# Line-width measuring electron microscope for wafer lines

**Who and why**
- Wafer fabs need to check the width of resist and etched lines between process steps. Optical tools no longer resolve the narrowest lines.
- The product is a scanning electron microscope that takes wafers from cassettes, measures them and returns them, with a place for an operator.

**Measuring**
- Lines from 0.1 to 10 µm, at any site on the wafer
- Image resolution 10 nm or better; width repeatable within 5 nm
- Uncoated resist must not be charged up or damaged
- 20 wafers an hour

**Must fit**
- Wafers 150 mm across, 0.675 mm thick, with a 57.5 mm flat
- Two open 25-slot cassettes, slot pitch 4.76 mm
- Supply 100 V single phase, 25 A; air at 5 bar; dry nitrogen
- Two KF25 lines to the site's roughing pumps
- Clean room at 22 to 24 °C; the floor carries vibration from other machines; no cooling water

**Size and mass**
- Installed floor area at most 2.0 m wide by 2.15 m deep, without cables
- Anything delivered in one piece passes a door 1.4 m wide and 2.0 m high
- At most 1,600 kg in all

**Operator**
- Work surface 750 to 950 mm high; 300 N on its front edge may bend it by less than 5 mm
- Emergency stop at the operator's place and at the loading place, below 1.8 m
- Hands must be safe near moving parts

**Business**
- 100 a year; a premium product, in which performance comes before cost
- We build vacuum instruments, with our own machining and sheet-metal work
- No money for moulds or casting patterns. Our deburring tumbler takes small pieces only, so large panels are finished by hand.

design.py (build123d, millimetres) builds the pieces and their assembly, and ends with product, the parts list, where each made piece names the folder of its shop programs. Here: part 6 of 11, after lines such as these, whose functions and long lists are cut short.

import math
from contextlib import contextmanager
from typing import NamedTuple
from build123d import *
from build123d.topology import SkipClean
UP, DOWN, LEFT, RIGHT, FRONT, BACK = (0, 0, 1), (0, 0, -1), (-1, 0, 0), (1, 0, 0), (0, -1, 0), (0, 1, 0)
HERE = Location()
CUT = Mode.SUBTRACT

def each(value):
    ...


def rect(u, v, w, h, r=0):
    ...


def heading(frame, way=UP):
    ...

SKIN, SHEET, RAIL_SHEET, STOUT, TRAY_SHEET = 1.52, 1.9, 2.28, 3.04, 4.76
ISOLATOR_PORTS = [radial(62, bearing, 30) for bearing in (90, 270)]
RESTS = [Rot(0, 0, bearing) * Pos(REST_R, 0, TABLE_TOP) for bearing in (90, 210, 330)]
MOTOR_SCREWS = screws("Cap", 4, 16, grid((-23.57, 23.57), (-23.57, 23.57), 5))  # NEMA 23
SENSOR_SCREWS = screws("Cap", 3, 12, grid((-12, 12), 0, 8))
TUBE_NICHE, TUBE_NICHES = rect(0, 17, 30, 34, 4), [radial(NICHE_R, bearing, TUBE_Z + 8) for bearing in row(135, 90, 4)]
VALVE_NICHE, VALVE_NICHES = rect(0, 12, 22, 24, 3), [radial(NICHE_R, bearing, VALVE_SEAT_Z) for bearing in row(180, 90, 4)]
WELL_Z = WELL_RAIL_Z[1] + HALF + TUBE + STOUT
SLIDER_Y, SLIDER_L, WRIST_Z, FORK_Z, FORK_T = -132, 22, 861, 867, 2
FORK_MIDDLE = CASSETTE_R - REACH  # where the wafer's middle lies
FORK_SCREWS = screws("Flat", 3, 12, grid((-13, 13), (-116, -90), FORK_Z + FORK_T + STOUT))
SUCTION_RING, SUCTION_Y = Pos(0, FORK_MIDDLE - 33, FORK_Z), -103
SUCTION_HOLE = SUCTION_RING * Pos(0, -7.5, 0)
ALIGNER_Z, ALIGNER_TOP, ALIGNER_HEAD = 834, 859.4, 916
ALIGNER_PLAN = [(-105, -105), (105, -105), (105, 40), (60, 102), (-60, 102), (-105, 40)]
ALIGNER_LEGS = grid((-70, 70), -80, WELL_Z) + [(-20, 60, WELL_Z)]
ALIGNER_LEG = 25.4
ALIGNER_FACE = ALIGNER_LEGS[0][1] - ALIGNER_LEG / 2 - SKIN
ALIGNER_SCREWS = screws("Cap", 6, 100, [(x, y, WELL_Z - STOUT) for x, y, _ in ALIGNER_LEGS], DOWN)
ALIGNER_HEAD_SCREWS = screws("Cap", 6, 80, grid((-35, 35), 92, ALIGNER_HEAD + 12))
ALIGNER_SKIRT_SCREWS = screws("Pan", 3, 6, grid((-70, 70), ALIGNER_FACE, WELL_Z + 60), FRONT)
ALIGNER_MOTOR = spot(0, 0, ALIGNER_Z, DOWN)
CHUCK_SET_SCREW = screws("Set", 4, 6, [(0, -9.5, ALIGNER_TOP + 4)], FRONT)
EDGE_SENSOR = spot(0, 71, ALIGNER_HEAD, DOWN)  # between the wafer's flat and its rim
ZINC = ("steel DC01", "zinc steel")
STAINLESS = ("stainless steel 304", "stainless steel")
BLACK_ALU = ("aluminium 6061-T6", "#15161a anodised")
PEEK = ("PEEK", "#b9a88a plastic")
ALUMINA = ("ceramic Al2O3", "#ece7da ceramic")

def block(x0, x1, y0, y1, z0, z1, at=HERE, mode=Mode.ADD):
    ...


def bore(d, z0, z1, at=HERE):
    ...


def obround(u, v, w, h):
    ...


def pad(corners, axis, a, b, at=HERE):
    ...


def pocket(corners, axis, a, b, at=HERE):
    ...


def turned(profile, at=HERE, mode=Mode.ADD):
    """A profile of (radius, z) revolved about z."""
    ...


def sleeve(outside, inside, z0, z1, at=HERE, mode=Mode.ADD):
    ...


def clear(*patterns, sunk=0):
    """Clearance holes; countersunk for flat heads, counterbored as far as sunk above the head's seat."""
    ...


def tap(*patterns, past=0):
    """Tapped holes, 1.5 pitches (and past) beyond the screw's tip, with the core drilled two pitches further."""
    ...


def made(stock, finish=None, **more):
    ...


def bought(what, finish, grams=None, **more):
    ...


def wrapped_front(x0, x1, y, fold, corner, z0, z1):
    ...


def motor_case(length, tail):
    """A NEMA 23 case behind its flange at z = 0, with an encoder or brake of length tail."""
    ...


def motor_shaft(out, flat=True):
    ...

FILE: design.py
@made(ALUMINA)
def make_wafer_fork():
    start = SUCTION_HOLE.position.Y
    half = [(20, -126, 2)] + [(x, FORK_MIDDLE + y, r) for x, y, r in ((20, -41, 10), (34, -19, 14), (34, 21, 2), (28, 21, 2), (24, -6, 12), (10, -17, 12))]
    with BuildPart() as p:
        pad(half + [(-x, y, r) for x, y, r in half[::-1]], "Z", FORK_Z, FORK_Z + FORK_T)
        sleeve(17, 13, FORK_T - 0.3, FORK_T, SUCTION_RING, CUT)
        pocket(obround(0, (start + SUCTION_Y) / 2, 3, start - SUCTION_Y + 3), "Z", FORK_Z, FORK_Z + 0.6)  # its channel
        bore(1.6, 0, FORK_T, SUCTION_HOLE)
        bore(3.4, -6, 0, FORK_SCREWS.places)
    return p.part


@bought("self-adhesive stainless foil tape 8 x 0.1", "stainless steel", 0.7, material="stainless steel")
def make_fork_foil():  # closes the channel from the wrist on
    with BuildPart() as p:
        block(-4, 4, -80, SUCTION_RING.position.Y, FORK_Z - 0.1, FORK_Z)
    return p.part


@made(STAINLESS)
def make_fork_clamp():
    with BuildPart() as p:
        pad(rect(0, -112, 40, 64, 2), "Z", FORK_Z + FORK_T, FORK_Z + FORK_T + STOUT)
        clear(FORK_SCREWS)
    return p.part


# ---------------------------------------------------------------- loader: aligner


@made(BLACK_ALU)
def make_aligner_table():
    with BuildPart() as p:
        pad([(x, y, 3) for x, y in ALIGNER_PLAN], "Z", ALIGNER_Z, ALIGNER_TOP)
        bore(38.2, ALIGNER_Z, ALIGNER_TOP)
        tap(ALIGNER_SCREWS, MOTOR_SCREWS.at(ALIGNER_MOTOR), ALIGNER_HEAD_SCREWS)
    return p.part


@made(BLACK_ALU)
def make_aligner_leg():
    with BuildPart() as p:
        pad(rect(0, 0, ALIGNER_LEG, ALIGNER_LEG), "Z", 0, ALIGNER_Z - WELL_Z)
        bore(6.6, 0, ALIGNER_Z - WELL_Z)
        tap(ALIGNER_SKIRT_SCREWS.seen_from(Pos(*ALIGNER_LEGS[0])))
    return p.part


@made(ZINC, "#101113 paint")
def make_aligner_skirt():
    with BuildPart() as p:
        wrapped_front(-88, 88, ALIGNER_FACE, 130, 2 * SKIN, WELL_Z + 4, ALIGNER_Z - 2)
        clear(ALIGNER_SKIRT_SCREWS)
    return p.part


@made(BLACK_ALU)
def make_aligner_riser():
    with BuildPart() as p:
        block(-50, 50, 82.5, 101.5, ALIGNER_TOP, ALIGNER_HEAD)
        clear(ALIGNER_HEAD_SCREWS)
    return p.part


@made(BLACK_ALU)
def make_aligner_head():
    with BuildPart() as p:
        pad([(x, y, 3) for x, y in ALIGNER_PLAN], "Z", ALIGNER_HEAD, ALIGNER_HEAD + 22)
        pocket([(-48, -106), (48, -106), (26, -72, 8), (-26, -72, 8)], "Z", ALIGNER_HEAD, ALIGNER_HEAD + 22)
        clear(ALIGNER_HEAD_SCREWS, sunk=10)
        tap(SENSOR_SCREWS.at(EDGE_SENSOR))
    return p.part


@made(PEEK)
def make_aligner_chuck():
    with BuildPart() as p:
        turned([(4, -10), (14, -10), (14, 15), (11, 15), (11, 14.5), (0, 14.5), (0, 10), (4, 10)], Pos(0, 0, ALIGNER_TOP))
        tap(CHUCK_SET_SCREW, past=-1)
    return p.part


ALIGNER_STEPPER = "stepper motor NEMA 23 with encoder, 24 V 1 A, 0.4 N m"


@bought(ALIGNER_STEPPER, "black paint", 520)
def make_aligner_motor():
    return motor_case(42, 15)


@bought(ALIGNER_STEPPER, "steel", 25)
def make_aligner_motor_shaft():
    return motor_shaft(35)


# ---------------------------------------------------------------- putting it together: each copy's place, body, joins and step

PLACES, BODIES, JOINS, ORDER, STANDARD_PARTS = {}, {"frame": []}, [], [], {}
BENCHES = [ORDER]


def step(copies, way, how):
    BENCHES[-1].append({"put": list(copies), **(how if "path" in how else {"from": list(way), "travel": 60, **how})})


def put(name, places=HERE, way=UP, body="frame", same_step=False, **how):
    """Copies of a piece that come from way; returns their names."""
    first = len(PLACES.setdefault(name, []))
    PLACES[name] += each(places)
    copies = [f"{name}-{k + 1}" for k in range(first, len(PLACES[name]))]
    BODIES.setdefault(body, []).extend(copies)
    if same_step:
        BENCHES[-1][-1]["put"] += copies
    else:
        step(copies, way, how)
    return copies


def mount(name, places, body="frame", way=UP, **how):
    """Copies that come along an axis of their own place, a step for each direction."""
    ways = {}
    for place in each(places):
        ways.setdefault(tuple(heading(place, way)), []).append(place)
    return [copy for toward, like in ways.items() for copy in put(name, like, toward, body, **how)]
